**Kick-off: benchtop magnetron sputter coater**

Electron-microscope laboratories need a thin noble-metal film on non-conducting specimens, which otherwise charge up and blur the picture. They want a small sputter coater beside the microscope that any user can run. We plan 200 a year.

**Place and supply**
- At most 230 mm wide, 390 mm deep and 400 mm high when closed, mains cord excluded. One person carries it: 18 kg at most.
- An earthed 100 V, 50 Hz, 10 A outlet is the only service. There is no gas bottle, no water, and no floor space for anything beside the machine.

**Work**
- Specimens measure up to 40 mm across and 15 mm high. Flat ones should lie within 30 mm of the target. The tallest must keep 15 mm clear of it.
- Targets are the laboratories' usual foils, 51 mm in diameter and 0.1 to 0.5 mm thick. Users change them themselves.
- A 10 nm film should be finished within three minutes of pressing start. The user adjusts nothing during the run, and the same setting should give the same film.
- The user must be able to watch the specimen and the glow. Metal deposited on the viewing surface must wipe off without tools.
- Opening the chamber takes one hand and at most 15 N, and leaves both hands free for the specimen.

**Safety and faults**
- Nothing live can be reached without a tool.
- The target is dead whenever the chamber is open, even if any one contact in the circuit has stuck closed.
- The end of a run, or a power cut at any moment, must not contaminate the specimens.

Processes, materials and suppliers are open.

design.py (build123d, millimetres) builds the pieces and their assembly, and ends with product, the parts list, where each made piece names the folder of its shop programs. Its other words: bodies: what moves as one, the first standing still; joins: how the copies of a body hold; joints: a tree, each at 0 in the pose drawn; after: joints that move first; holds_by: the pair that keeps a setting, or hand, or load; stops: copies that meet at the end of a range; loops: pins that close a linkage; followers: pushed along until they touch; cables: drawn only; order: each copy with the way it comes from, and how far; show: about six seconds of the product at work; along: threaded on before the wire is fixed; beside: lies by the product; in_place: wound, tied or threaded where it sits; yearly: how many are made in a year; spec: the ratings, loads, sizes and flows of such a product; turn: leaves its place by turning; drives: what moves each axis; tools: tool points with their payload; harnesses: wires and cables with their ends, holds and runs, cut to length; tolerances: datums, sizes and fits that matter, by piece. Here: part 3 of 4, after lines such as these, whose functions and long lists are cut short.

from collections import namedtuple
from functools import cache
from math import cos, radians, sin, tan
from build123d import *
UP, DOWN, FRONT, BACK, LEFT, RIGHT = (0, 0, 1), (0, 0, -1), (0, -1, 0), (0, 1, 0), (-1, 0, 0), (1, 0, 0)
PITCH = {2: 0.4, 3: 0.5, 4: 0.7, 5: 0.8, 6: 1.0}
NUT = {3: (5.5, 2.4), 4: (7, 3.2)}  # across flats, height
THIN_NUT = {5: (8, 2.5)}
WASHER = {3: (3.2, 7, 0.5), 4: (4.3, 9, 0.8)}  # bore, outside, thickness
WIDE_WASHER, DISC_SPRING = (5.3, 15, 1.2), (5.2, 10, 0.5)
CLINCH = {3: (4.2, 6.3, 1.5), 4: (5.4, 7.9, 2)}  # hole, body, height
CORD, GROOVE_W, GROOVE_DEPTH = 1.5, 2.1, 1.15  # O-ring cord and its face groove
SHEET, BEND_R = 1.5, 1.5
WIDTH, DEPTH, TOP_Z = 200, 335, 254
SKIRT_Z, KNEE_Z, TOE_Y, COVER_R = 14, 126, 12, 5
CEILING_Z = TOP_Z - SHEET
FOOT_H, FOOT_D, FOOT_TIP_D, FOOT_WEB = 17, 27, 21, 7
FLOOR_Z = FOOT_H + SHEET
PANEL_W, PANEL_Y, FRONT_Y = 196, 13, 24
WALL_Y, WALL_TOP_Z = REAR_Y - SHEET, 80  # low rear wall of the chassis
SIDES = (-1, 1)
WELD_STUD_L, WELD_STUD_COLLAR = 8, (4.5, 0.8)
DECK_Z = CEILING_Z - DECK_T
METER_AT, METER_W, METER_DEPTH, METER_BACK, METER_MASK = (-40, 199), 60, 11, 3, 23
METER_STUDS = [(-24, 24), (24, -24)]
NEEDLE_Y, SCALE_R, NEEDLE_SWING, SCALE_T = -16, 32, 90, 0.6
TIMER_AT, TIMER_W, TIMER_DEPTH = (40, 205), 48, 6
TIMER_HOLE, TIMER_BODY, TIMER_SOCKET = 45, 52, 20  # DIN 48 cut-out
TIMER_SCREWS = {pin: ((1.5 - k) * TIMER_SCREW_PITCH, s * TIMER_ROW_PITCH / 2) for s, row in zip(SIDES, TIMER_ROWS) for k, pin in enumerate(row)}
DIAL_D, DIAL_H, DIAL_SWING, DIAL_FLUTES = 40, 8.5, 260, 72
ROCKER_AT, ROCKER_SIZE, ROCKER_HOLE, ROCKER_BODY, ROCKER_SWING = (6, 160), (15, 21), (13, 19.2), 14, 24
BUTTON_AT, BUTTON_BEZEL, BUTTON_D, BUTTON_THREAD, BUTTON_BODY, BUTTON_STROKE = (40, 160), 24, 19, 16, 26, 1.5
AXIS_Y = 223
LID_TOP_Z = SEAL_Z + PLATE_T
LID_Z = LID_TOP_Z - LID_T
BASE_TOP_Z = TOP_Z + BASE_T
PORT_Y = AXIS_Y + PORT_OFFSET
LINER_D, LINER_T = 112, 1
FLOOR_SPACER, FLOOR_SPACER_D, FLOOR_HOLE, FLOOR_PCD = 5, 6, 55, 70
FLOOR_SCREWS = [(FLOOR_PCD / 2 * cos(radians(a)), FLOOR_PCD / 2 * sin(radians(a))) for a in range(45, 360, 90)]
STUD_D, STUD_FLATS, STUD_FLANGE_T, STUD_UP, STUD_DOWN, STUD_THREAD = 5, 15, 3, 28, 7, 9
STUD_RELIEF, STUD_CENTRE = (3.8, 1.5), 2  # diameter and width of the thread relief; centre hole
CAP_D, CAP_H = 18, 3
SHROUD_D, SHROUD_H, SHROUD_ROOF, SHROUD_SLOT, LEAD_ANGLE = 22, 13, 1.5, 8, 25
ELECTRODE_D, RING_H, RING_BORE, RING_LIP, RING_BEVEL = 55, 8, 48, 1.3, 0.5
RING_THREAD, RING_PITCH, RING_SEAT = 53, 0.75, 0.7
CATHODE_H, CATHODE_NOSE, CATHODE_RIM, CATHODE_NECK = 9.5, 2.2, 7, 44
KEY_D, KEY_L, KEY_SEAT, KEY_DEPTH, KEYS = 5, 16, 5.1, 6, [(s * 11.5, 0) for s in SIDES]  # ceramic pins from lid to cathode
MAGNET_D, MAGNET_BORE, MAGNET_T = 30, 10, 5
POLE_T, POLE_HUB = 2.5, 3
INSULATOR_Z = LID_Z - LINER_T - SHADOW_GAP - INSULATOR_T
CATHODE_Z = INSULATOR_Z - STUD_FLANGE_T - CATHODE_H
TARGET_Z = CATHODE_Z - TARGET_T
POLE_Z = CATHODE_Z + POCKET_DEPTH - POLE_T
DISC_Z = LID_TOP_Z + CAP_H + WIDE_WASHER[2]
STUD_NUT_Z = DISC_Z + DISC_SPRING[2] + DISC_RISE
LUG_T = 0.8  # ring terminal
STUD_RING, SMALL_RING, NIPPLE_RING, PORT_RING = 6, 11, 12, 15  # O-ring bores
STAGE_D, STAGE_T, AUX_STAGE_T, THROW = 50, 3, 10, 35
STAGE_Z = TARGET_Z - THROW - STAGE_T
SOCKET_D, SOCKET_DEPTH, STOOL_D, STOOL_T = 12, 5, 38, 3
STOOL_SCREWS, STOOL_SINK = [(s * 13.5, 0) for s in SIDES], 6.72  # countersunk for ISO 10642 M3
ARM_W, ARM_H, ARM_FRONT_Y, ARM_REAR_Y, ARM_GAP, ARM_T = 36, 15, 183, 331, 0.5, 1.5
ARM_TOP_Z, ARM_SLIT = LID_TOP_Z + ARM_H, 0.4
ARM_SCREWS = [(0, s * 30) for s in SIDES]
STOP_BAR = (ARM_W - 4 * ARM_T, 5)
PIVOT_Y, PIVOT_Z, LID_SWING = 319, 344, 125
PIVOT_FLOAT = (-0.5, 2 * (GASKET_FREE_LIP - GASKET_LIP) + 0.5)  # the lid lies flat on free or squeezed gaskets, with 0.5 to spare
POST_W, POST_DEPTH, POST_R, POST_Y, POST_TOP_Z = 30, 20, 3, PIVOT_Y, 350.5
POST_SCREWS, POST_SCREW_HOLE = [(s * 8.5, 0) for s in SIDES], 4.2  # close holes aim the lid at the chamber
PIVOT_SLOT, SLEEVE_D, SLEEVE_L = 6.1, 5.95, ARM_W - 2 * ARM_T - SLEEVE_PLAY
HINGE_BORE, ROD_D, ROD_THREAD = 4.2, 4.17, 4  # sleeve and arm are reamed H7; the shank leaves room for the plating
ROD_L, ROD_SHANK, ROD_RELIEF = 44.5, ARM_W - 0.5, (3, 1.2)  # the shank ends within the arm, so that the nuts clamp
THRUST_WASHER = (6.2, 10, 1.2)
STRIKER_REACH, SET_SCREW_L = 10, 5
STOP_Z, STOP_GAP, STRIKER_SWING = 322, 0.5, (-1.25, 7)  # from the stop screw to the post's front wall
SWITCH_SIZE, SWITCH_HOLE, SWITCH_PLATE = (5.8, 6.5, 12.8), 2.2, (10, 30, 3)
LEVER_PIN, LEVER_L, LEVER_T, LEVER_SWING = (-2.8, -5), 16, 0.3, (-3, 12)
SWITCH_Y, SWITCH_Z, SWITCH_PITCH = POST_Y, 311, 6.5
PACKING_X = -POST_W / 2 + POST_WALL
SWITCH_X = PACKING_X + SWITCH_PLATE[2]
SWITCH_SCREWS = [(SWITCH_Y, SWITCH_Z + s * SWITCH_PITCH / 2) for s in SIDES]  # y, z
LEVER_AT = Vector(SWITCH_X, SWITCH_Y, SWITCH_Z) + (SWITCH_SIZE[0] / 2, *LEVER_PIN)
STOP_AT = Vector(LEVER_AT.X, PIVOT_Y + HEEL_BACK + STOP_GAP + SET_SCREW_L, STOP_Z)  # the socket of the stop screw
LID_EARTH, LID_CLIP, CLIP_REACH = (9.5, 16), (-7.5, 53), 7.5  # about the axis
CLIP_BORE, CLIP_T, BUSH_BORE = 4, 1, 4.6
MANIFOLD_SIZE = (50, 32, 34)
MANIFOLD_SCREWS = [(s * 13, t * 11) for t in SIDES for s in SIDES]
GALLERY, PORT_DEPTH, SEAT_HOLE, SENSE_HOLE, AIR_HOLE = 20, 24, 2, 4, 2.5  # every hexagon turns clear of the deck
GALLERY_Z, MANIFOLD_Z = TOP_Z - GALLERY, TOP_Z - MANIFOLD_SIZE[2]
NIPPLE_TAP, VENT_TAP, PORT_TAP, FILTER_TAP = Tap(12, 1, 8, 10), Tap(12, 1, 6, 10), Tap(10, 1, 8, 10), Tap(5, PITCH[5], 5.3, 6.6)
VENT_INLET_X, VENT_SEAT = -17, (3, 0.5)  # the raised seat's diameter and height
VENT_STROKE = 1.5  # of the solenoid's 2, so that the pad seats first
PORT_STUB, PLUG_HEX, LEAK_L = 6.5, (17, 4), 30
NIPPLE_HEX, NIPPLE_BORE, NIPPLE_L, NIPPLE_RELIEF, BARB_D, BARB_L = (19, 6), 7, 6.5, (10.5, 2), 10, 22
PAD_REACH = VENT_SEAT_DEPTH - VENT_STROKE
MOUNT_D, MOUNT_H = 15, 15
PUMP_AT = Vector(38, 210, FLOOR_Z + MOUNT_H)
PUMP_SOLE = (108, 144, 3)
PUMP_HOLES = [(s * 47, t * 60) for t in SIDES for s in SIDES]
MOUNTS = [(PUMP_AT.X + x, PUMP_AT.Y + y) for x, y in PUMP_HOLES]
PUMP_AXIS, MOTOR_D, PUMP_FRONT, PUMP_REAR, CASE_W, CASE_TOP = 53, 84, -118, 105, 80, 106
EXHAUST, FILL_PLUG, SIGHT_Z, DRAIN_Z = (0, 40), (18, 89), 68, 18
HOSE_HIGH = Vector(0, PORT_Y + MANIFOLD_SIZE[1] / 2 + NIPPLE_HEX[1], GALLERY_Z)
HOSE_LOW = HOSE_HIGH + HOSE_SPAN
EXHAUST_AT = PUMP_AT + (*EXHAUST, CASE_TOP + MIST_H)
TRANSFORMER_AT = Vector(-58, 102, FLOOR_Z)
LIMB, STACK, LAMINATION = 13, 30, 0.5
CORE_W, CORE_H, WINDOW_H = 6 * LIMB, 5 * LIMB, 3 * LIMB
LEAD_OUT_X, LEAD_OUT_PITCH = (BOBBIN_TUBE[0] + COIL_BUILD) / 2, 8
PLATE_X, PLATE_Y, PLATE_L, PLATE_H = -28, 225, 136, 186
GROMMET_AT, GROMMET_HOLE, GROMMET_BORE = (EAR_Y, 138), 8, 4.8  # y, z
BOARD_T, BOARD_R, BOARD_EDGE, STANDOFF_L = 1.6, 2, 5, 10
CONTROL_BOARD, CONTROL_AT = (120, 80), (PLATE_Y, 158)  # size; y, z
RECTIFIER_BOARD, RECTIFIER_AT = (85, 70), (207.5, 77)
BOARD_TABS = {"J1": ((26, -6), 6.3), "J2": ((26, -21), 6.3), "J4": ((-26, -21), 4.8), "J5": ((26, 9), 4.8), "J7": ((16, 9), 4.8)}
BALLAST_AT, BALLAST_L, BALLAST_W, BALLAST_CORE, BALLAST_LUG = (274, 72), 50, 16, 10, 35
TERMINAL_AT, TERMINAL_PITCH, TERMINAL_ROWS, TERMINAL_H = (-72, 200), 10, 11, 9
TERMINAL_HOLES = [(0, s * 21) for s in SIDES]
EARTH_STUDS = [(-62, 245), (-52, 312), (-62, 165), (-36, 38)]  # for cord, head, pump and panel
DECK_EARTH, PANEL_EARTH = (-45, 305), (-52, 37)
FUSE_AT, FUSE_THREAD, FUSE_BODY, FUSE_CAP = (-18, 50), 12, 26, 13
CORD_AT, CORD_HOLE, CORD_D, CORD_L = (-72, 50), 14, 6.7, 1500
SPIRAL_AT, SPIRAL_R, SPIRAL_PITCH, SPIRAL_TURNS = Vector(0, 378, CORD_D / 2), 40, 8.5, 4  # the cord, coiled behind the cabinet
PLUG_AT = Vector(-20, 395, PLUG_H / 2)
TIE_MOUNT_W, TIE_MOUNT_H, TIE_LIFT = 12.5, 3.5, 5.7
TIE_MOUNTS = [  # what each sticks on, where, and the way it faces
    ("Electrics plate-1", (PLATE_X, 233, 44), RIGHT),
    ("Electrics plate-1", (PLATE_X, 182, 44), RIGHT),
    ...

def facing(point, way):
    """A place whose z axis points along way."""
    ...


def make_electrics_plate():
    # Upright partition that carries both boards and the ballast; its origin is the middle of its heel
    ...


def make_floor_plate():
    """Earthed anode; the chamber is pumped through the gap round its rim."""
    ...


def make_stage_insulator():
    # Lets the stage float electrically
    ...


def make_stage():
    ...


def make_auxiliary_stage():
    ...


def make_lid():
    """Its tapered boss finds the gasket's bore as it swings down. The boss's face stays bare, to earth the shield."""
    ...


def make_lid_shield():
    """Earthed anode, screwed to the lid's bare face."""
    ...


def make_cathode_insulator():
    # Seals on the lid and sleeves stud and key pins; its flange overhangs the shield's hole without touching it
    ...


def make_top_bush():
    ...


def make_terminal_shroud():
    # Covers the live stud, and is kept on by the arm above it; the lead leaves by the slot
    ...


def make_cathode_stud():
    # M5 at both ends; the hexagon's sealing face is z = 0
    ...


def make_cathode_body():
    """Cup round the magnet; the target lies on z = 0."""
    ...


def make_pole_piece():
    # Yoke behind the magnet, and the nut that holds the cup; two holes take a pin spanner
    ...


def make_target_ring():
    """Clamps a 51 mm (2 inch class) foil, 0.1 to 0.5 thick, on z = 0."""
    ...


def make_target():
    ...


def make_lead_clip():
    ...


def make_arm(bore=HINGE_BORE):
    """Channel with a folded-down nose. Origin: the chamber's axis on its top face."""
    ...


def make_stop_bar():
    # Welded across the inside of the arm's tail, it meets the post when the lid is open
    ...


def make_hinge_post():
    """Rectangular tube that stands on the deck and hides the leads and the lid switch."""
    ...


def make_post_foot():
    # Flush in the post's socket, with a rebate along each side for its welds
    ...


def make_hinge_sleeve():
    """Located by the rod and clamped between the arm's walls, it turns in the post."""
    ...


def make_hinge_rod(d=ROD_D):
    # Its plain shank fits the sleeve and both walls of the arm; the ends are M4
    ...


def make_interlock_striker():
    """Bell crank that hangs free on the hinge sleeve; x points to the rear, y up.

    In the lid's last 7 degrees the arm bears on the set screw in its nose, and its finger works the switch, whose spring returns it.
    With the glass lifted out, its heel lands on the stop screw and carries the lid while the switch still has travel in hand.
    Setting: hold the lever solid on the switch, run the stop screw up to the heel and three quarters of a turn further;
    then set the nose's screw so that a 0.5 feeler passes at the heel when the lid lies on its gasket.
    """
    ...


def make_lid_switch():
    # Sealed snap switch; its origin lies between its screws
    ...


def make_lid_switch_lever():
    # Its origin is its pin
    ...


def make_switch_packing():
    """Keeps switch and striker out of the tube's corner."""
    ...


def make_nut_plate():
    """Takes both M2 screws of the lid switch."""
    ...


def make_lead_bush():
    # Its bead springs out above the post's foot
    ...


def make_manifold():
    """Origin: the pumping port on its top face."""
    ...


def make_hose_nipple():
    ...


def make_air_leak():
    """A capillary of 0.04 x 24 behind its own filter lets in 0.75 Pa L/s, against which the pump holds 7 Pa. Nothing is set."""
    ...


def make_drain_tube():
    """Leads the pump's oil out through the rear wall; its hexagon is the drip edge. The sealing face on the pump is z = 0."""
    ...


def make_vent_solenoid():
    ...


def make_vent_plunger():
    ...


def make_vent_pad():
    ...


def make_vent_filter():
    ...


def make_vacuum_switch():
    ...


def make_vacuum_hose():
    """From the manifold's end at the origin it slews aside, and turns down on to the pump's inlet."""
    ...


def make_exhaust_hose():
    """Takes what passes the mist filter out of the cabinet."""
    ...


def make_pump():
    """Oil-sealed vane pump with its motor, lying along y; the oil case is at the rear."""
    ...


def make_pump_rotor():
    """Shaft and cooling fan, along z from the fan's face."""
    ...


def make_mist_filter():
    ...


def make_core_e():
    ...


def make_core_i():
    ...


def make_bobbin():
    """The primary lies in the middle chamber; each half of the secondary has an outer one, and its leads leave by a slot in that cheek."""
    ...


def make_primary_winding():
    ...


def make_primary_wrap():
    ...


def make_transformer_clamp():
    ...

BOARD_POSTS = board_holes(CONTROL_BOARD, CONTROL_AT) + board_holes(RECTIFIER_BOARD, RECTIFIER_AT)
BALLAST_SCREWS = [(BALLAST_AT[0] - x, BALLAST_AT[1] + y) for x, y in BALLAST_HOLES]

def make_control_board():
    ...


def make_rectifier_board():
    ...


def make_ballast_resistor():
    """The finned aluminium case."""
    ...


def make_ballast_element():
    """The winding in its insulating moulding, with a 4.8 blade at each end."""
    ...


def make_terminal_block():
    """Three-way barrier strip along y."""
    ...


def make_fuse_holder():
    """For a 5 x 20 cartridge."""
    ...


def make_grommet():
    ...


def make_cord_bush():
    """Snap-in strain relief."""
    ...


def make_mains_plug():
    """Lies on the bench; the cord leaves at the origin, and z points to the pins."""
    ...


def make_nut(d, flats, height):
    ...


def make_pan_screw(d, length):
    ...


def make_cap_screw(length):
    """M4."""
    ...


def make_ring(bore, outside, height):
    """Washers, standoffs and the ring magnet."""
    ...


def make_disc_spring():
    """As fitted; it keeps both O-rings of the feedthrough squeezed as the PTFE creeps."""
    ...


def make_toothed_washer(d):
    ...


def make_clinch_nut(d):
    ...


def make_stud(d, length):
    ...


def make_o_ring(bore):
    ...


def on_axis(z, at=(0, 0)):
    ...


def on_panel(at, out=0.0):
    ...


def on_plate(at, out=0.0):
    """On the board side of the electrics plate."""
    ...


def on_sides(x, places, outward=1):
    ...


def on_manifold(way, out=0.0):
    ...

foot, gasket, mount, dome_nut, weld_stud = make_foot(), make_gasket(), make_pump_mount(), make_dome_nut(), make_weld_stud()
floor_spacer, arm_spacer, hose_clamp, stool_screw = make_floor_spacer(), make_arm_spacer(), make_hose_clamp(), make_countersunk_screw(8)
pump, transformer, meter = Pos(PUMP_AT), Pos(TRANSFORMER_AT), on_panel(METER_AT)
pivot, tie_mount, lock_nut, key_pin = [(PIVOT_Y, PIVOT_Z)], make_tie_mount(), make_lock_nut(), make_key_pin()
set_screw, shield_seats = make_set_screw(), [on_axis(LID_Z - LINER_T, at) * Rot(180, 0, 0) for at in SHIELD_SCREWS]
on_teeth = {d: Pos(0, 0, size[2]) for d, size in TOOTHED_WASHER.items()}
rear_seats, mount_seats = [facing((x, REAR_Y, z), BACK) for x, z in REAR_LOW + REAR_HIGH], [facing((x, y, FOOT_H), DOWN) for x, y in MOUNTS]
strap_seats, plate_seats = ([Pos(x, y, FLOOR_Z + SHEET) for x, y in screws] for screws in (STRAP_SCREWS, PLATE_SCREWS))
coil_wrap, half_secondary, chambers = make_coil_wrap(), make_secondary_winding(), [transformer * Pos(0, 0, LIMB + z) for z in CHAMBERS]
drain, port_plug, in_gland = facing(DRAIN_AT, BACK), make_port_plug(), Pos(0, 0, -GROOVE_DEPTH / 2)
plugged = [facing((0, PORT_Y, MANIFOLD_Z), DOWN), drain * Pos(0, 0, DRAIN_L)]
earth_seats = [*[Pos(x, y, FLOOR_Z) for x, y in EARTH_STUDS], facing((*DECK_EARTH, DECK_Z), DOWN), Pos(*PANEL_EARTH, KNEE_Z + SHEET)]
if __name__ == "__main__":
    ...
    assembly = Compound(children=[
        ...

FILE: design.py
        *[on_axis(BASE_TOP_Z, at) * floor_spacer for at in FLOOR_SCREWS],  # Floor spacer
        on_axis(BASE_TOP_Z + FLOOR_SPACER) * make_floor_plate(),  # Floor plate-1
        *[on_axis(BASE_TOP_Z + FLOOR_SPACER + LINER_T, at) * make_pan_screw(3, 12) for at in FLOOR_SCREWS],  # Floor plate screw
        on_axis(BASE_TOP_Z) * make_stage_insulator(),  # Stage insulator-1
        *[on_axis(BASE_TOP_Z + STOOL_T, at) * stool_screw for at in STOOL_SCREWS],  # Stage insulator screw
        on_axis(STAGE_Z) * make_stage(),  # Stage-1
        on_axis(STAGE_Z + STAGE_T) * make_auxiliary_stage(),  # Auxiliary stage-1

        on_axis(LID_Z) * make_lid(),  # Lid-1
        on_axis(LID_Z - LINER_T) * make_lid_shield(),  # Lid shield-1
        *[seat * make_toothed_washer(3) for seat in shield_seats],  # Shield toothed washer
        *[seat * on_teeth[3] * make_pan_screw(3, 6) for seat in shield_seats],  # Shield screw
        on_axis(LID_Z + GROOVE_DEPTH / 2) * make_o_ring(SMALL_RING),  # Lid O-ring-1
        on_axis(INSULATOR_Z) * make_cathode_insulator(),  # Cathode insulator-1
        on_axis(INSULATOR_Z + GROOVE_DEPTH / 2) * make_o_ring(STUD_RING),  # Stud O-ring-1
        on_axis(INSULATOR_Z) * make_cathode_stud(),  # Cathode stud-1
        on_axis(LID_TOP_Z) * make_top_bush(),  # Top bush-1
        on_axis(LID_TOP_Z + CAP_H) * make_ring(*WIDE_WASHER),  # Stud washer-1
        on_axis(DISC_Z) * make_disc_spring(),  # Disc spring-1
        *[on_axis(z) * make_nut(5, *THIN_NUT[5]) for z in (STUD_NUT_Z, STUD_NUT_Z + THIN_NUT[5][1] + LUG_T)],  # Stud nut
        on_axis(LID_TOP_Z) * Rot(0, 0, LEAD_ANGLE) * make_terminal_shroud(),  # Terminal shroud-1
        on_axis(CATHODE_Z) * make_cathode_body(),  # Cathode body-1

        *[on_axis(POLE_Z + POLE_T, at) * key_pin for at in KEYS],  # Key pin
        on_axis(POLE_Z) * make_pole_piece(),  # Pole piece-1
        on_axis(POLE_Z - MAGNET_T) * make_ring(MAGNET_BORE, MAGNET_D, MAGNET_T),  # Ring magnet-1
        on_axis(TARGET_Z) * make_target(),  # Target-1
        on_axis(TARGET_Z) * make_target_ring(),  # Target ring-1
        on_axis(LID_TOP_Z + LUG_T, LID_EARTH) * make_toothed_washer(3),  # Lid toothed washer-1
        on_axis(LID_TOP_Z + LUG_T, LID_EARTH) * on_teeth[3] * make_pan_screw(3, 6),  # Lid earth screw-1
        on_axis(LID_TOP_Z, LID_CLIP) * make_lead_clip(),  # Lead clip-1
        on_axis(LID_TOP_Z + CLIP_T, LID_CLIP) * make_pan_screw(3, 6),  # Lead clip screw-1
        *[on_axis(LID_TOP_Z, at) * arm_spacer for at in ARM_SCREWS],  # Arm spacer
        on_axis(ARM_TOP_Z) * make_arm(),  # Arm-1
        Pos(0, ARM_REAR_Y - STOP_BAR[1] / 2, ARM_TOP_Z - 2 * ARM_T) * make_stop_bar(),  # Stop bar-1
        *[on_axis(ARM_TOP_Z, at) * make_pan_screw(4, 20) for at in ARM_SCREWS],  # Arm screw

        Pos(0, POST_Y, CEILING_Z) * make_hinge_post(),  # Hinge post-1
        Pos(0, POST_Y, CEILING_Z) * make_post_foot(),  # Post foot-1
        *[facing((x, POST_Y + y, DECK_Z), DOWN) * make_cap_screw(10) for x, y in POST_SCREWS],  # Post screw
        Pos(0, POST_Y, DECK_Z) * make_lead_bush(),  # Lead bush-1
        facing((PACKING_X, SWITCH_Y, SWITCH_Z), RIGHT) * make_switch_packing(),  # Switch packing-1
        Pos(SWITCH_X, SWITCH_Y, SWITCH_Z) * make_lid_switch(),  # Lid interlock switch-1
        Pos(LEVER_AT) * make_lid_switch_lever(),  # Lid interlock lever-1
        facing((SWITCH_X + SWITCH_SIZE[0], SWITCH_Y, SWITCH_Z), RIGHT) * make_nut_plate(),  # Nut plate-1
        *[facing((-POST_W / 2, y, z), LEFT) * make_pan_screw(2, 14) for y, z in SWITCH_SCREWS],  # Interlock screw
        facing((0, PIVOT_Y, PIVOT_Z), RIGHT) * make_hinge_sleeve(),  # Hinge sleeve-1
        facing((LEVER_AT.X, PIVOT_Y, PIVOT_Z), RIGHT) * make_interlock_striker(),  # Interlock striker-1
        Pos(LEVER_AT.X, PIVOT_Y - STRIKER_REACH, ARM_TOP_Z - ARM_T) * set_screw,  # Striker screw-1
        facing(STOP_AT, BACK) * set_screw,  # Stop screw-1
        *[place * make_ring(*THRUST_WASHER) for place in on_sides(SLEEVE_L / 2 - THRUST_WASHER[2], pivot)],  # Thrust washer
        facing((0, PIVOT_Y, PIVOT_Z), RIGHT) * make_hinge_rod(),  # Hinge rod-1
        *[place * dome_nut for place in on_sides(ARM_W / 2, pivot)],  # Dome nut

        Pos(0, PORT_Y, TOP_Z) * make_manifold(),  # Manifold-1
        Pos(0, PORT_Y, TOP_Z - GROOVE_DEPTH / 2) * make_o_ring(PORT_RING),  # Port O-ring-1
        *[facing((x, PORT_Y + y, MANIFOLD_Z), DOWN) * make_cap_screw(40) for x, y in MANIFOLD_SCREWS],  # Manifold screw
        on_manifold(BACK) * make_hose_nipple(),  # Hose nipple-1
        on_manifold(BACK) * in_gland * make_o_ring(NIPPLE_RING),  # Nipple O-ring-1
        on_manifold(FRONT) * make_vacuum_switch(),  # Vacuum interlock switch-1
        on_manifold(RIGHT) * make_air_leak(),  # Air leak-1
        *[port * port_plug for port in plugged],  # Port plug
        *[port * in_gland * make_o_ring(SMALL_RING) for port in (on_manifold(FRONT), on_manifold(RIGHT), *plugged, drain)],  # Fitting O-ring
        on_manifold(LEFT) * make_vent_solenoid(),  # Vent solenoid-1
        on_manifold(LEFT) * make_vent_plunger(),  # Vent plunger-1
        on_manifold(LEFT, -PAD_REACH) * make_vent_pad(),  # Vent pad-1
        facing((VENT_INLET_X, PORT_Y, MANIFOLD_Z), DOWN) * make_vent_filter(),  # Vent filter-1
        Pos(HOSE_HIGH) * make_vacuum_hose(),  # Vacuum hose-1
        *[facing(end, way) * Pos(0, 0, BARB_L / 2) * hose_clamp for end, way in ((HOSE_HIGH, BACK), (HOSE_LOW, UP))],  # Hose clamp
        pump * make_pump(),  # Pump-1
        pump * facing((0, PUMP_FRONT + 4, PUMP_AXIS), BACK) * make_pump_rotor(),  # Pump rotor-1
        pump * Pos(*EXHAUST, CASE_TOP) * make_mist_filter(),  # Mist filter-1
        Pos(EXHAUST_AT) * make_exhaust_hose(),  # Exhaust hose-1
        drain * make_drain_tube(),  # Drain tube-1
        *[Pos(x, y, FLOOR_Z) * mount for x, y in MOUNTS],  # Pump mount
        *[seat * make_toothed_washer(4) for seat in mount_seats + strap_seats + plate_seats],  # Floor toothed washer
        *[seat * on_teeth[4] * make_pan_screw(4, 6) for seat in mount_seats],  # Mount screw
        *[pump * Pos(x, y, PUMP_SOLE[2]) * make_ring(*WASHER[4]) for x, y in PUMP_HOLES],  # Mount washer
        *[pump * Pos(x, y, PUMP_SOLE[2] + WASHER[4][2]) * lock_nut for x, y in PUMP_HOLES],  # Mount nut

        transformer * facing((0, 0, 0), RIGHT) * make_core_e(),  # Core E-1
        transformer * facing((0, 0, CORE_H - LIMB), RIGHT) * make_core_i(),  # Core I-1
        transformer * Pos(0, 0, LIMB) * make_bobbin(),  # Bobbin-1
        chambers[1] * make_primary_winding(),  # Primary winding-1
        *[chamber * half_secondary for chamber in chambers[::2]],  # Secondary winding
        chambers[1] * make_primary_wrap(),  # Primary wrap-1
        *[chamber * coil_wrap for chamber in chambers[::2]],  # Coil wrap
        transformer * make_transformer_clamp(),  # Transformer clamp-1
        *[seat * on_teeth[4] * make_pan_screw(4, 6) for seat in strap_seats],  # Transformer screw
        Pos(PLATE_X, PLATE_Y, FLOOR_Z) * make_electrics_plate(),  # Electrics plate-1
        *[seat * on_teeth[4] * make_pan_screw(4, 6) for seat in plate_seats],  # Electrics plate screw
        on_plate(GROMMET_AT, -SHEET / 2) * make_grommet(),  # Grommet-1
        *[on_plate(at, -SHEET) * make_ring(3, CLINCH[3][0], STANDOFF_L) for at in BOARD_POSTS],  # Standoff
        on_plate(CONTROL_AT, STANDOFF_L - SHEET) * make_control_board(),  # Control board-1
        on_plate(RECTIFIER_AT, STANDOFF_L - SHEET) * make_rectifier_board(),  # Rectifier board-1
        *[on_plate(at, STANDOFF_L - SHEET + BOARD_T) * make_pan_screw(3, 6) for at in BOARD_POSTS],  # Board screw
        on_plate(BALLAST_AT) * make_ballast_resistor(),  # Ballast resistor-1
        Pos(on_plate(BALLAST_AT, BALLAST_W / 2).position) * make_ballast_element(),  # Ballast element-1
        *[facing((PLATE_X, y, z), RIGHT) * make_clinch_nut(3) for y, z in BALLAST_SCREWS],  # Ballast clinch nut
        *[on_plate(at, 2) * make_pan_screw(3, 6) for at in BALLAST_SCREWS],  # Ballast screw
        Pos(*TERMINAL_AT, FLOOR_Z) * make_terminal_block(),  # Terminal block-1
        *[Pos(*TERMINAL_AT) * facing((x, y, FOOT_H), DOWN) * make_clinch_nut(3) for x, y in TERMINAL_HOLES],  # Terminal clinch nut
        *[Pos(*TERMINAL_AT) * Pos(x, y, FLOOR_Z + 4) * make_pan_screw(3, 8) for x, y in TERMINAL_HOLES],  # Terminal block screw
        *[Pos(x, y, FOOT_H) * make_stud(4, 12) for x, y in EARTH_STUDS],  # Earth stud
        facing((*DECK_EARTH, CEILING_Z), DOWN) * make_stud(4, 12),  # Earth stud-5
        Pos(*PANEL_EARTH, KNEE_Z) * make_stud(4, 12),  # Earth stud-6
        *[seat * Pos(0, 0, LUG_T) * make_toothed_washer(4) for seat in earth_seats],  # Earth toothed washer
        *[seat * Pos(0, 0, LUG_T) * on_teeth[4] * make_nut(4, *NUT[4]) for seat in earth_seats],  # Earth nut
        facing((FUSE_AT[0], WALL_Y, FUSE_AT[1]), BACK) * make_fuse_holder(),  # Fuse holder-1
        facing((FUSE_AT[0], WALL_Y - SHEET, FUSE_AT[1]), FRONT) * make_nut(FUSE_THREAD, 15, 3),  # Fuse holder nut-1
        facing((CORD_AT[0], WALL_Y, CORD_AT[1]), BACK) * make_cord_bush(),  # Cord bush-1
        facing(PLUG_AT, RIGHT) * make_mains_plug(),  # Mains plug-1
        *[facing(at, way) * tie_mount for _, at, way in TIE_MOUNTS],  # Tie mount
    ])


def made(name, material, finish, **more):
    return {name: {"folder": name.lower().replace(" ", "_"), "material": material, "finish": finish, **more}}


def bought(what, *names, **more):
    return {name: {"bought": what, **more} for name in names}


def thread(male, d, start, end, pitch=None):
    """Between two points, or two heights on the z axis."""
    start, end = (list(p) if isinstance(p, tuple) else [0, 0, p] for p in (start, end))
    return {"male": male, "d": d, "pitch": pitch or PITCH[d], "from": start, "to": end}


def copies(name, last, first=1):
    return [f"{name}-{k}" for k in range(first, last + 1)]


def put(names, way=None, travel=20):
    step = {"put": [names] if isinstance(names, str) else names}
    return {**step, "from": way, "travel": travel} if way else step


def led(names, *path):
    """Put in by several straight moves, listed from its place outward."""
    return {**put(names), "path": path}


def earthed(studs, *path):
    """Toothed washer and nut on the lugs of earth studs."""
    return [led([f"{name}-{k}" for k in studs], *path) for name in ("Earth toothed washer", "Earth nut")]


def tie(mount, along):
    """A cable tie on the mount of that number."""
    _, at, way = TIE_MOUNTS[mount - 1]
    return {"tie": f"Tie mount-{mount}", "at": Vector(at) + Vector(way) * TIE_LIFT, "along": along}


def terminals(side):
    """One row of screws on the terminal block."""
    at = [TERMINAL_AT[0] + side * TERMINAL_ROWS / 2, TERMINAL_AT[1] + TERMINAL_PITCH / 2, FLOOR_Z + TERMINAL_H + 2.5]
    return {"on": "Terminal block-1", "by": "screw", "at": at, "out": UP, "row": FRONT, "pitch": TERMINAL_PITCH}


def blades(copy, by, at, depth, pitch, rise=0):
    """Two terminals on the back of a panel instrument."""
    return {"on": copy, "by": by, "at": [at[0], PANEL_Y + depth, at[1] + rise], "out": BACK, "row": RIGHT, "pitch": pitch}


def timer_screws(*pins):
    """Those screws of the timer's octal socket."""
    places = {pin: (on_panel(TIMER_AT, -TIMER_BODY - TIMER_SOCKET) * Pos(TIMER_SCREWS[pin])).position for pin in pins}
    return {"on": "Timer case-1", "by": "screw", "at": sum(places.values(), Vector()) / len(pins), "out": BACK, "pins": places}


def tab(ref):
    """An insulated receptacle on that tab of the rectifier board."""
    return {"board": "Rectifier board-1", "ref": ref, "by": f"spade {BOARD_TABS[ref][1]}", "out": LEFT}


def lead_outs(copy, at, out):
    """A winding's flying leads, joined to its ends before it is wrapped and varnished."""
    return {"on": copy, "by": "lead", "at": TRANSFORMER_AT + (0, 0, LIMB) + at, "out": out, "row": BACK, "pitch": LEAD_OUT_PITCH}


def inline(pins, at, out, mate):
    """One half of a plug pair that is joined through the rear opening once the top is on."""
    return {"by": f"JST SM {pins}", "at": at, "out": out, "row": RIGHT, "mates": mate, "after": "@top"}


def coiled():
    """The cord's way on the bench, in a spiral outward from its plug."""
    return [SPIRAL_AT + Vector(LEFT).rotate(Axis.Z, angle) * (SPIRAL_R + SPIRAL_PITCH * angle / 360) for angle in range(90, 360 * SPIRAL_TURNS - 135, 45)]


def groove_floor(ring, z):
    return {"at": [(ring + CORD) / 2, 0, z], "place": 0.05, "ra": 0.8}


def pressed(names, into):
    return [[name, into, "press"] for name in names]


BLUE, GREY, ZINC = "#52b4dc paint", "#cfd0cc paint", "zinc steel"
STAINLESS, FREE_STAINLESS, GALVANISED, ALUMINIUM = "stainless steel 304", "stainless steel 303", "galvanised steel DX51D", "aluminium 6061-T6"
METER = "moving-coil panel meter 60 x 60, 50 mA DC"
TIMER = "analogue on-delay timer 48 x 48, 0 to 3 min, 100 V 2 W, with octal socket: supply on pins 2 and 7, timed break contact on 8 and 5"
ROCKER = "lit two-pole rocker switch 125 V 10 A"
BUTTON = "push button switch 16 mm, spring return, 30 V 1 A"
PUMP = "two-stage oil-sealed rotary vane pump 10 L/min, ultimate 1.3 Pa, with capacitor motor 100 V 60 W 2900 rpm, fan and thermal cut-out"
SOLENOID = "push solenoid 12 V 2 W, stroke 2, spring return 0.3 N at rest and 1.5 N at full stroke"
LID_SWITCH = "sealed micro switch with hinge lever and leads, 30 V 1 A"
BALLAST = "aluminium-clad resistor 3.3 kilohm 50 W 1250 V, run at 8 W"
HV_WIRE = "AWG22 silicone 3000 V white"
METER_PARTS = ["Meter case-1", "Meter scale-1", "Meter movement-1", "Meter window-1", "Meter needle-1", "Meter zero screw-1"]
WINDINGS, WRAPS = ["Primary winding-1", *copies("Secondary winding", 2)], ["Primary wrap-1", *copies("Coil wrap", 2)]
HALF_W = MANIFOLD_SIZE[1] / 2
PORT_THREAD = thread(True, PORT_TAP.d, 0, -PORT_STUB, PORT_TAP.pitch)

product = {
    "name": "benchtop magnetron sputter coater",
    "yearly": 200,
    "pieces": {
        **made("Cover", "steel DC01", BLUE),
        **made("Chassis", "steel DC01", GREY),
        **made("Control panel", "steel DC01", GREY),
        **made("Rear panel", "steel DC01", GREY),
        **made("Left brace", GALVANISED, ZINC),
        **made("Right brace", GALVANISED, ZINC),
        **made("Deck", GALVANISED, ZINC),
        **made("Electrics plate", GALVANISED, ZINC),
        **made("Chamber base", ALUMINIUM, "black anodised"),
        **made("Lid", ALUMINIUM, "black anodised"),
        **made("Glass cylinder", "borosilicate glass 3.3", "clear"),
        **made("Gasket", "rubber NBR", "black rubber"),
        **made("Floor plate", STAINLESS, "polished stainless steel"),
        **made("Floor spacer", STAINLESS, "stainless steel"),
        **made("Stage insulator", "PTFE", "white plastic"),
        **made("Stage", STAINLESS, "stainless steel"),
        **made("Auxiliary stage", STAINLESS, "stainless steel"),
        **made("Lid shield", STAINLESS, "stainless steel"),
        **made("Cathode insulator", "PTFE", "white plastic"),
        **made("Top bush", "PTFE", "white plastic"),
        **made("Terminal shroud", "PTFE", "white plastic"),
        **made("Cathode stud", STAINLESS, "stainless steel",
               threads=[thread(True, STUD_D, STUD_UP - STUD_THREAD, STUD_UP), thread(True, STUD_D, -STUD_FLANGE_T - STUD_RELIEF[1], -STUD_FLANGE_T - STUD_DOWN)]),
        **made("Cathode body", STAINLESS, "stainless steel", threads=[thread(True, RING_THREAD, CATHODE_RIM, CATHODE_NOSE, RING_PITCH)]),
        **made("Target ring", ALUMINIUM, "aluminium", threads=[thread(False, RING_THREAD, RING_H - RING_LIP, CATHODE_NOSE, RING_PITCH)]),
        **made("Pole piece", "mild steel S235", "nickel", threads=[thread(False, STUD_D, POLE_T, -POLE_HUB)]),
        **made("Arm", STAINLESS, "polished stainless steel"),
        **made("Stop bar", STAINLESS, "polished stainless steel"),
        **made("Arm spacer", STAINLESS, "stainless steel"),
        **made("Hinge post", STAINLESS, "polished stainless steel"),
        **made("Post foot", STAINLESS, "stainless steel"),
        **made("Hinge sleeve", "phosphor bronze", "nickel"),
        **made("Hinge rod", FREE_STAINLESS, "stainless steel",
               threads=[thread(True, ROD_THREAD, s * (ROD_SHANK / 2 + ROD_RELIEF[1]), s * ROD_L / 2) for s in SIDES]),
        **made("Interlock striker", FREE_STAINLESS, "stainless steel"),
        **made("Switch packing", "brass C360", "brass"),
        **made("Nut plate", "brass C360", "brass"),
        **made("Manifold", ALUMINIUM, "aluminium",
               threads=[thread(False, NIPPLE_TAP.d, (0, HALF_W - GROOVE_DEPTH, -GALLERY), (0, HALF_W - NIPPLE_TAP.depth, -GALLERY), NIPPLE_TAP.pitch)]),
        **made("Hose nipple", FREE_STAINLESS, "stainless steel", threads=[thread(True, NIPPLE_TAP.d, -NIPPLE_RELIEF[1], -NIPPLE_L, NIPPLE_TAP.pitch)]),
        **made("Drain tube", FREE_STAINLESS, "stainless steel"),
        **made("Vent pad", "rubber NBR", "black rubber"),
        **made("Core E", "electrical steel M400-50A", "steel"),
        **made("Core I", "electrical steel M400-50A", "steel"),
        **made("Primary winding", "copper winding", "copper"),
        **made("Secondary winding", "copper winding", "copper"),
        **made("Primary wrap", "insulation winding", "#d9b84a plastic"),
        **made("Coil wrap", "insulation winding", "#d9b84a plastic"),
        **made("Transformer clamp", GALVANISED, ZINC),
        **made("Control board", "FR4", "green plastic"),
        **made("Rectifier board", "FR4", "green plastic"),

        **bought(METER, "Meter case", finish="black plastic", material="ABS", grams=58, threads=[thread(True, 3, (x, y, 0), (x, y, -10)) for x, y in METER_STUDS]),
        **bought(METER, "Meter scale", finish="white paint", material="aluminium", grams=3),
        **bought(METER, "Meter movement", finish="brass", material="brass", grams=2),
        **bought(METER, "Meter window", finish="clear", material="acrylic", grams=6),
        **bought(METER, "Meter needle", finish="black paint", material="aluminium", grams=0.1),
        **bought(METER, "Meter zero screw", finish="nickel", material="brass", grams=0.5),
        **bought(TIMER, "Timer case", finish="black plastic", material="PC", grams=130),
        **bought(TIMER, "Timer dial", finish="clear", material="PC", grams=4),
        **bought(TIMER, "Timer knob", finish="#a9a59c plastic", material="PC", grams=1),
        **bought("panel mounting clip for a 48 x 48 timer", "Timer clip", finish="black plastic", material="acetal (POM)", grams=10),
        **bought(ROCKER, "Power switch", finish="black plastic", material="PA6", grams=5),
        **bought(ROCKER, "Power rocker", finish="#0b5a3c plastic", material="PC", grams=1),
        **bought(BUTTON, "Start switch", finish="dark grey plastic", material="PA6", grams=10, threads=[thread(True, BUTTON_THREAD, 0, -12, 1)]),
        **bought(BUTTON, "Start button", finish="#35a845 plastic", material="PC", grams=2),
        **bought("panel nut M16 x 1", "Start switch nut", finish="nickel", material="brass", grams=3, threads=[thread(False, BUTTON_THREAD, 0, 3, 1)]),
        **bought(PUMP, "Pump", finish="#7d848a paint", material="aluminium", grams=4700,
                 threads=[thread(False, 16, (*EXHAUST, CASE_TOP), (*EXHAUST, CASE_TOP - 12), 1.5),
                          thread(False, PORT_TAP.d, (0, PUMP_REAR - GROOVE_DEPTH, DRAIN_Z), (0, PUMP_REAR - PORT_TAP.depth, DRAIN_Z), PORT_TAP.pitch)]),
        **bought(PUMP, "Pump rotor", finish="steel", material="steel", grams=120),
        **bought("oil mist filter M16 x 1.5", "Mist filter", finish="aluminium", material="aluminium", grams=70, threads=[thread(True, 16, 0, -9, 1.5)]),
        **bought("rubber mount 15 x 15, 45 Shore A, M4 male and female", "Pump mount", finish="black rubber", material="rubber NR", grams=7,
                 threads=[thread(False, 4, 0, 6), thread(True, 4, MOUNT_H, MOUNT_H + 10)]),
        **bought("rubber vacuum hose 9 x 18", "Vacuum hose", finish="#8a3324 rubber", material="rubber NBR", grams=35),
        **bought("oil-proof rubber hose 7 x 10", "Exhaust hose", finish="black rubber", material="rubber NBR", grams=6),
        **bought("worm-drive hose clip 12 to 20", "Hose clamp", finish="stainless steel", material=STAINLESS, grams=10),
        **bought(SOLENOID, "Vent solenoid", finish=ZINC, material="steel", grams=70, threads=[thread(True, 12, 0, -4.5, 1)]),
        **bought(SOLENOID, "Vent plunger", finish="stainless steel", material="stainless steel 430", grams=6),
        **bought("sintered air filter M5", "Vent filter", finish="bronze", material="sintered bronze", grams=3, threads=[thread(True, 5, 0, -4)]),
        **bought("vacuum switch M10 x 1, closes under 5 kPa, 30 V 1 A", "Vacuum interlock switch", finish="stainless steel", material=STAINLESS, grams=55,
                 threads=[PORT_THREAD]),
        **bought("calibrated capillary air leak M10 x 1, 0.75 Pa L/s, with 0.5 micron filter", "Air leak", finish="stainless steel", material=STAINLESS, grams=30,
                 threads=[PORT_THREAD]),
        **bought("hexagon head screw plug M10 x 1", "Port plug", finish="stainless steel", material=STAINLESS, grams=12, threads=[PORT_THREAD]),
        **bought(f"ground alumina dowel pin {KEY_D} x {KEY_L}", "Key pin", finish="white ceramic", material="alumina", grams=1.2),
        **bought(LID_SWITCH, "Lid interlock lever", finish="stainless steel", material=STAINLESS, grams=0.15),
        **bought(LID_SWITCH, "Lid interlock switch", finish="black plastic", material="PBT-GF30", grams=2),
        **bought("ring magnet SmCo 30 x 10 x 5", "Ring magnet", finish="#55565c paint", material="magnet SmCo", grams=26),
        **bought("sputter target, gold-palladium 60:40 foil 51 x 0.1", "Target", finish="silver", material="gold-palladium"),
        **bought("three-chamber bobbin EI 78 x 30", "Bobbin", finish="white plastic", material="PA6-GF30 V0", grams=27),
        **bought(BALLAST, "Ballast resistor", finish="gold", material="aluminium", grams=22),
        **bought(BALLAST, "Ballast element", finish="black plastic", material="epoxy moulding compound", grams=10),
        **bought("barrier terminal block, 3 ways, 250 V 15 A", "Terminal block", finish="black plastic", material="PBT-GF30 V0", grams=22),
        **bought("touch-proof panel fuse holder with fuse 5 x 20, 250 V 5 A slow", "Fuse holder", finish="black plastic", material="bakelite", grams=9,
                 threads=[thread(True, FUSE_THREAD, 0, -10, 1)]),
        **bought("panel nut M12 x 1", "Fuse holder nut", finish="nickel", material="brass", grams=2, threads=[thread(False, FUSE_THREAD, 0, 3, 1)]),
        **bought("snap-in strain relief grommet for 6.7 cord", "Cord bush", finish="black plastic", material="PA6", grams=2),
        **bought("moulded earthed mains plug 125 V 15 A, on its cord", "Mains plug", finish="grey plastic", material="PVC", grams=25),
        **bought("snap-in sleeve grommet 7 x 4.6", "Lead bush", finish="black rubber", material="silicone", grams=1),
        **bought("rubber grommet 8 x 4.8 for 1.5 sheet", "Grommet", finish="black rubber", material="rubber NBR", grams=0.4),
        **bought("self-adhesive cable tie mount 12.5 x 12.5", "Tie mount", finish="white plastic", material="PA6", grams=0.3),
        **bought("nylon cable clip 4", "Lead clip", finish="white plastic", material="PA6", grams=0.3),
        **bought("rubber foot 27 x 17 with steel washer", "Foot", finish="black rubber", material="rubber NR", grams=10),

        **bought(f"set screw ISO 4026 M3 x {SET_SCREW_L} with a nylon locking patch", "Striker screw", "Stop screw", finish="stainless steel", material=STAINLESS,
                 grams=0.2, threads=[thread(True, 3, 0, -SET_SCREW_L)]),
        **bought("ISO7045 M2x14", "Interlock screw", finish="stainless steel"),
        **bought("ISO7045 M3x6", "Shield screw", finish="stainless steel", material=STAINLESS),
        **bought("ISO7045 M3x6", "Cover screw", "Ledge screw", "Lid earth screw", "Lead clip screw", "Board screw", "Ballast screw", finish="stainless steel"),
        **bought("ISO7045 M3x8", "Rear screw", "Terminal block screw", finish="stainless steel"),
        **bought("ISO7045 M3x12", "Floor plate screw", finish="stainless steel", material=STAINLESS),
        **bought("ISO7045 M4x6", "Mount screw", "Transformer screw", "Electrics plate screw"),
        **bought("ISO7045 M4x12", "Foot screw"),
        **bought("ISO7045 M4x20", "Arm screw", finish="stainless steel"),
        **bought("ISO4762 M4x10", "Post screw"),
        **bought("ISO4762 M4x12", "Base screw"),
        **bought("ISO4762 M4x40", "Manifold screw"),
        **bought("ISO10642 M3x8", "Stage insulator screw", finish="stainless steel", material=STAINLESS),
        **bought("DIN1587 M4", "Dome nut", finish="stainless steel"),
        **bought("ISO4032 M3", "Brace nut", "Meter nut"),
        **bought("ISO4032 M4", "Earth nut"),
        **bought("ISO10511 M4", "Mount nut"),
        **bought("ISO4035 M5", "Stud nut"),
        **bought("ISO7089 M3", "Brace washer"),
        **bought("ISO7089 M4", "Mount washer", "Deck washer"),
        **bought("large washer ISO 7093 for M5", "Stud washer", finish="stainless steel", material=STAINLESS, grams=1.5),
        **bought("disc spring DIN 2093 A 10", "Disc spring", finish="blackened steel", material="spring steel", grams=0.2),
        **bought("toothed lock washer DIN 6797 A for M3", "Rear toothed washer", "Lid toothed washer", finish=ZINC, material="spring steel", grams=0.05),
        **bought("stainless toothed lock washer DIN 6797 A for M3", "Shield toothed washer", finish="stainless steel", material=STAINLESS, grams=0.05),
        **bought("toothed lock washer DIN 6797 A for M4", "Earth toothed washer", "Floor toothed washer", finish=ZINC, material="spring steel", grams=0.1),
        **bought("nylon washer 6.2 x 10 x 1.2", "Thrust washer", finish="black plastic", material="PA6", grams=0.05),
        **bought("CLINCH M3", "Side clinch nut", "Ledge clinch nut", "Rear clinch nut", "Ballast clinch nut", "Terminal clinch nut"),
        **bought("CLINCH M4", "Foot clinch nut", "Floor clinch nut"),
        **bought("STUD M3x10", "Chassis stud"),
        **bought(f"capacitor-discharge weld stud M3 x {WELD_STUD_L}, ISO 13918 PT", "Panel stud", finish="copper", material="mild steel S235", grams=0.5,
                 threads=[thread(True, 3, WELD_STUD_COLLAR[1], WELD_STUD_L)]),
        **bought("STUD M4x12", "Earth stud"),
        **bought(f"STANDOFF M3x{STANDOFF_L}", "Standoff"),
        **bought(f"ORING {STUD_RING}x{CORD}", "Stud O-ring", material="rubber FKM"),
        **bought(f"ORING {SMALL_RING}x{CORD}", "Lid O-ring", "Fitting O-ring", material="rubber FKM"),
        **bought(f"ORING {NIPPLE_RING}x{CORD}", "Nipple O-ring", material="rubber FKM"),
        **bought(f"ORING {PORT_RING}x{CORD}", "Port O-ring", material="rubber FKM"),
    },

    "bodies": {
        "frame": ["Chassis-1"],
        "lid": ["Lid-1", "Lid shield-1", "Lid O-ring-1", "Cathode insulator-1", "Stud O-ring-1", "Cathode stud-1", "Top bush-1", "Stud washer-1",
                *copies("Stud nut", 2), "Terminal shroud-1", "Cathode body-1", "Pole piece-1", "Ring magnet-1", "Target-1", "Target ring-1",
                "Lid earth screw-1", "Lead clip-1", "Lead clip screw-1", *copies("Arm spacer", 2), "Arm-1", *copies("Arm screw", 2), "Hinge sleeve-1",
                *copies("Thrust washer", 2), "Hinge rod-1", *copies("Dome nut", 2), "Stop bar-1", "Disc spring-1", "Lid toothed washer-1", *copies("Key pin", 2),
                *copies("Shield toothed washer", 2), *copies("Shield screw", 2)],
        "striker": ["Interlock striker-1", "Striker screw-1"],
        "lever": ["Lid interlock lever-1"],
        "dial": ["Timer knob-1", "Timer dial-1"],
        "rocker": ["Power rocker-1"],
        "button": ["Start button-1"],
        "pointer": ["Meter needle-1"],
        "rotor": ["Pump rotor-1"],
        "plunger": ["Vent plunger-1", "Vent pad-1"],
    },
    "joins": [
        *pressed(copies("Foot clinch nut", 4) + copies("Floor clinch nut", 4) + copies("Side clinch nut", 4) + copies("Ledge clinch nut", 3) + copies("Rear clinch nut", 2)
                 + copies("Terminal clinch nut", 2) + copies("Chassis stud", 4) + copies("Earth stud", 4), "Chassis-1"),
        ["Earth stud-6", "Control panel-1", "press"],
        *[[stud, "Control panel-1", "weld"] for stud in copies("Panel stud", 2)],
        *pressed(copies("Rear clinch nut", 4, 3) + ["Earth stud-5"], "Deck-1"),
        *pressed(copies("Standoff", 8) + copies("Ballast clinch nut", 2), "Electrics plate-1"),
        ["Meter window-1", "Meter case-1", "snap"],
        ["Timer clip-1", "Timer case-1", "clamp"],  # its pawls ratchet along the case
        ["Power switch-1", "Control panel-1", "snap"],
        ["Cord bush-1", "Chassis-1", "snap"],
        *[[f"Tie mount-{k}", on, "glue"] for k, (on, _, _) in enumerate(TIE_MOUNTS, 1)],
        ["Post foot-1", "Hinge post-1", "weld"],  # TIG, in both rebates
        ["Stop bar-1", "Arm-1", "weld"],  # TIG, along the tail's edge and into both corners
        ["Lead bush-1", "Post foot-1", "snap"],
        ["Grommet-1", "Electrics plate-1", "snap"],
        ["Terminal shroud-1", "Top bush-1", "press"],
        *pressed(copies("Gasket", 2), "Glass cylinder-1"),  # stretched over the glass by hand
        ["Gasket-1", "Chamber base-1", "rests"],
        ["Stage-1", "Stage insulator-1", "rests"],
        ["Auxiliary stage-1", "Stage-1", "rests"],
        ["Vent pad-1", "Vent plunger-1", "glue"],
        ["Ring magnet-1", "Pole piece-1", "magnet"],
        *[[clamp, "Vacuum hose-1", "clamp"] for clamp in copies("Hose clamp", 2)],
        *[["Vacuum hose-1", name, "press"] for name in ("Hose nipple-1", "Pump-1")],  # pushed over barbs and held by its clips
        ["Exhaust hose-1", "Mist filter-1", "press"],  # pushed over a barb
        *[[name, "Bobbin-1", "glue"] for name in (*WINDINGS, "Core E-1")],  # bonded by the baked varnish
        *[[wrap, name, "glue"] for wrap, name in zip(WRAPS, WINDINGS)],  # likewise
        *[[name, "Core I-1", "glue"] for name in ("Core E-1", "Transformer clamp-1")],  # likewise, and clamped to the floor
    ],
    "joints": [
        {"name": "lid", "type": "turn-slide", "on": "frame", "moves": "lid", "at": [0, PIVOT_Y, PIVOT_Z], "axis": UP, "about": LEFT,
         "range": {"slide": PIVOT_FLOAT, "turn": [0, LID_SWING]}, "holds_by": "hand"},
        {"name": "striker", "type": "turn-slide", "on": "frame", "moves": "striker", "at": [LEVER_AT.X, PIVOT_Y, PIVOT_Z], "axis": UP, "about": LEFT,
         "range": {"slide": PIVOT_FLOAT, "turn": STRIKER_SWING}},
        {"name": "interlock", "type": "hinge", "on": "frame", "moves": "lever", "at": LEVER_AT, "axis": RIGHT, "range": LEVER_SWING},
        {"name": "timer", "type": "hinge", "on": "frame", "moves": "dial", "at": on_panel(TIMER_AT, TIMER_DEPTH).position, "axis": BACK,
         "range": [-DIAL_SWING / 2, DIAL_SWING / 2], "holds_by": ["Timer knob-1", "Timer case-1"]},
        {"name": "power", "type": "hinge", "on": "frame", "moves": "rocker", "at": on_panel(ROCKER_AT).position, "axis": LEFT,
         "range": [0, ROCKER_SWING], "holds_by": ["Power rocker-1", "Power switch-1"]},
        {"name": "start", "type": "slide", "on": "frame", "moves": "button", "at": on_panel(BUTTON_AT).position, "axis": BACK, "range": [0, BUTTON_STROKE]},
        {"name": "current", "type": "hinge", "on": "frame", "moves": "pointer", "at": [METER_AT[0], PANEL_Y - METER_BACK, METER_AT[1] + NEEDLE_Y], "axis": BACK,
         "range": [0, NEEDLE_SWING], "holds_by": "load"},
        {"name": "pump", "type": "hinge", "on": "frame", "moves": "rotor", "at": PUMP_AT + (0, 0, PUMP_AXIS), "axis": BACK},
        {"name": "vent", "type": "slide", "on": "frame", "moves": "plunger", "at": on_manifold(LEFT).position, "axis": RIGHT, "range": [0, VENT_STROKE]},
    ],
    "stops": [
        {"joint": "lid.turn", "at": 0, "between": ["Lid-1", "Gasket-2"]},
        {"joint": "lid.turn", "at": LID_SWING, "between": ["Stop bar-1", "Hinge post-1"]},
        *[{"joint": "lid.slide", "at": at, "between": ["Hinge sleeve-1", "Hinge post-1"]} for at in PIVOT_FLOAT],
        {"joint": "striker.turn", "at": STRIKER_SWING[0], "between": ["Interlock striker-1", "Stop screw-1"]},  # carries the lid when the glass is out
        {"joint": "striker.turn", "at": STRIKER_SWING[1], "between": ["Interlock striker-1", "Hinge post-1"]},
        {"joint": "vent", "at": VENT_STROKE, "between": ["Vent pad-1", "Manifold-1"]},
    ],
    "loops": [{"between": ["striker", "lid"], "at": [LEVER_AT.X, PIVOT_Y, PIVOT_Z], "axis": LEFT}],
    "beside": ["Mains plug-1"],
    "followers": [
        {"joint": "striker.turn", "between": ["Striker screw-1", "Arm-1"], "toward": 1},
        {"joint": "interlock", "between": ["Lid interlock lever-1", "Interlock striker-1"], "toward": 1},
    ],
    "drives": [
        {"joint": "pump", "by": ["Pump-1", "Pump rotor-1"], "rated": 0.2, "peak": 0.4, "speed": 17400, "brake": False},
        {"joint": "vent", "by": ["Vent solenoid-1", "Vent plunger-1"], "rated": 3, "peak": 5, "speed": 100, "brake": False},
    ],
    "tools": [{"on": "Auxiliary stage-1", "at": [0, AXIS_Y, STAGE_Z + STAGE_T + AUX_STAGE_T], "payload_kg": 0.2}],
    "order": [
        put("Chassis-1"),
        led(copies("Foot clinch nut", 4), (0, 0, 40), (200, 0, 0)),
        put(copies("Floor clinch nut", 4) + copies("Ledge clinch nut", 3) + copies("Terminal clinch nut", 2) + copies("Earth stud", 4), DOWN),
        put(copies("Side clinch nut", 2) + copies("Chassis stud", 4, 3), RIGHT),
        put(copies("Side clinch nut", 4, 3) + copies("Chassis stud", 2), LEFT),
        put(copies("Rear clinch nut", 2), FRONT),
        put("Tie mount-6", FRONT),
        led("Tie mount-5", (0, 30, 0), (0, 0, 80)),
        put(copies("Foot", 4), DOWN),
        put(copies("Foot screw", 4), DOWN, 30),
        led("Left brace-1", (20, 0, 0), (0, 0, 240)),
        led("Right brace-1", (-20, 0, 0), (0, 0, 240)),
        led(copies("Brace nut", 2), (20, 0, 0), (0, 0, 240)),
        led(copies("Brace nut", 4, 3), (-20, 0, 0), (0, 0, 240)),
        {"group": "panel", "steps": [put("Control panel-1"), put(copies("Panel stud", 2), BACK), put("Earth stud-6", DOWN)]},
        put("@panel", FRONT, 40),
        led(copies("Ledge screw", 3), (0, 0, 20), (0, 20, 0), (0, 0, 120)),
        put(copies("Brace washer", 2), BACK),
        put(copies("Brace nut", 6, 5), BACK),
        led("Tie mount-4", (20, 0, 0), (0, 0, 140)),
        put(METER_PARTS, FRONT, 50),
        put(copies("Meter nut", 2), BACK),
        put(["Power switch-1", "Power rocker-1"], FRONT, 40),
        put(["Start switch-1", "Start button-1"], FRONT, 50),
        put("Start switch nut-1", BACK, 40),
        put(["Timer case-1", "Timer dial-1", "Timer knob-1"], FRONT, 90),
        put("Timer clip-1", BACK, 80),
        {"group": "transformer", "steps": [
            put("Bobbin-1"),
            {"put": WINDINGS, "in_place": "wound"},
            {"put": WRAPS, "in_place": "wound"},
            put("Core E-1", DOWN, 60),
            put("Core I-1", UP),
            put("Transformer clamp-1", UP, 80),
        ]},
        put("@transformer", UP, 240),
        put(copies("Floor toothed washer", 6, 5), UP),
        put(copies("Transformer screw", 2), UP),
        {"group": "partition", "steps": [
            put("Electrics plate-1"),
            put(copies("Standoff", 8) + copies("Ballast clinch nut", 2) + copies("Tie mount", 2), RIGHT),
            put(copies("Tie mount", 10, 9) + ["Grommet-1"], LEFT),
        ]},
        put("@partition", UP, 240),
        put(copies("Floor toothed washer", 8, 7), UP),
        put(copies("Electrics plate screw", 2), UP),
        put(["Control board-1", "Rectifier board-1", "Ballast resistor-1", "Ballast element-1"], LEFT),
        put(copies("Board screw", 8) + copies("Ballast screw", 2), LEFT),
        put(["Terminal block-1", "Tie mount-3", "Tie mount-7", "Tie mount-13", "Tie mount-15"], UP),
        put(copies("Terminal block screw", 2), UP),
        put(["Fuse holder-1", "Cord bush-1", "Mains plug-1"], BACK, 40),
        *earthed([1], (0, 0, 240)),
        put("Fuse holder nut-1", FRONT, 35),
        {"group": "pump", "steps": [
            put(["Pump-1", "Pump rotor-1"]),
            put(copies("Pump mount", 4), DOWN),
            put(copies("Mount washer", 4), UP, 10),
            put(copies("Mount nut", 4), UP, 10),
            put("Fitting O-ring-5", BACK),
        ]},
        put("@pump", UP, 240),
        put(copies("Floor toothed washer", 4), DOWN),
        put(copies("Mount screw", 4), DOWN),
        put("Drain tube-1", BACK, 40),
        put("Fitting O-ring-4", BACK),
        put("Port plug-2", BACK),
        *earthed([3], (0, 0, 240)),
        *earthed([4, 6], (0, 0, 20), (0, 20, 0), (0, 0, 240)),
        {"group": "post", "steps": [
            put("Hinge post-1"),
            put("Post foot-1", DOWN),
            led("Tie mount-12", (0, 3, 0), (0, 0, 50)),
            put("Switch packing-1", UP, 60),
            put(["Lid interlock switch-1", "Lid interlock lever-1"], UP, 60),
            put("Nut plate-1", UP, 60),
            put(copies("Interlock screw", 2), LEFT),
            {"group": "striker", "steps": [put("Interlock striker-1"), put("Striker screw-1", UP)]},
            put("@striker", UP, 50),
            put("Hinge sleeve-1", RIGHT, 40),
            put("Stop screw-1", BACK),
        ]},
        {"group": "valve block", "steps": [
            put("Manifold-1"),
            put("Port O-ring-1", UP),
            put("Nipple O-ring-1", BACK),
            put("Hose nipple-1", BACK),
            put("Fitting O-ring-1", FRONT),
            put("Vacuum interlock switch-1", FRONT),
            put("Fitting O-ring-2", RIGHT),
            put("Air leak-1", RIGHT),
            put("Fitting O-ring-3", DOWN),
            put("Port plug-1", DOWN),
            {"group": "vent", "steps": [put(["Vent solenoid-1", "Vent plunger-1"]), put("Vent pad-1", RIGHT)]},
            put("@vent", LEFT),
            {"group": "hose", "steps": [put("Vacuum hose-1"), put("Hose clamp-1", FRONT), put("Hose clamp-2", DOWN)]},
            put("@hose", BACK, 40),  # the upper clip is tightened here, on the bench
        ]},
        {"group": "top", "steps": [
            put("Deck-1"),
            put("Earth stud-5", UP),
            put(["Tie mount-8", "Tie mount-11", "Tie mount-14"], DOWN),
            put(copies("Rear clinch nut", 4, 3), FRONT),
            put("Cover-1", UP, 260),
            put("Chamber base-1", UP),
            put(copies("Deck washer", 4), DOWN),
            put(copies("Base screw", 4), DOWN),
            put("@post", UP),
            put(copies("Post screw", 2), DOWN),
            put("Lead bush-1", DOWN),
            put("@valve block", DOWN, 260),
            put(copies("Manifold screw", 4), DOWN, 50),
        ]},
        put("@top", UP, 260),  # the lower hose clip and the top's plug lie just inside the rear opening, and face it
        put(copies("Cover screw", 2), LEFT),
        put(copies("Cover screw", 4, 3), RIGHT),
        led("Mist filter-1", (0, 0, 20), (15, 0, 0), (0, 110, 0)),
        led("Exhaust hose-1", (0, 0, 12), (0, 110, 0)),
        led("Vent filter-1", (0, 0, -10), (0, 160, 0)),
        put("Stage insulator-1", UP),
        put(copies("Stage insulator screw", 2) + copies("Floor spacer", 4), UP),
        put("Floor plate-1", UP),
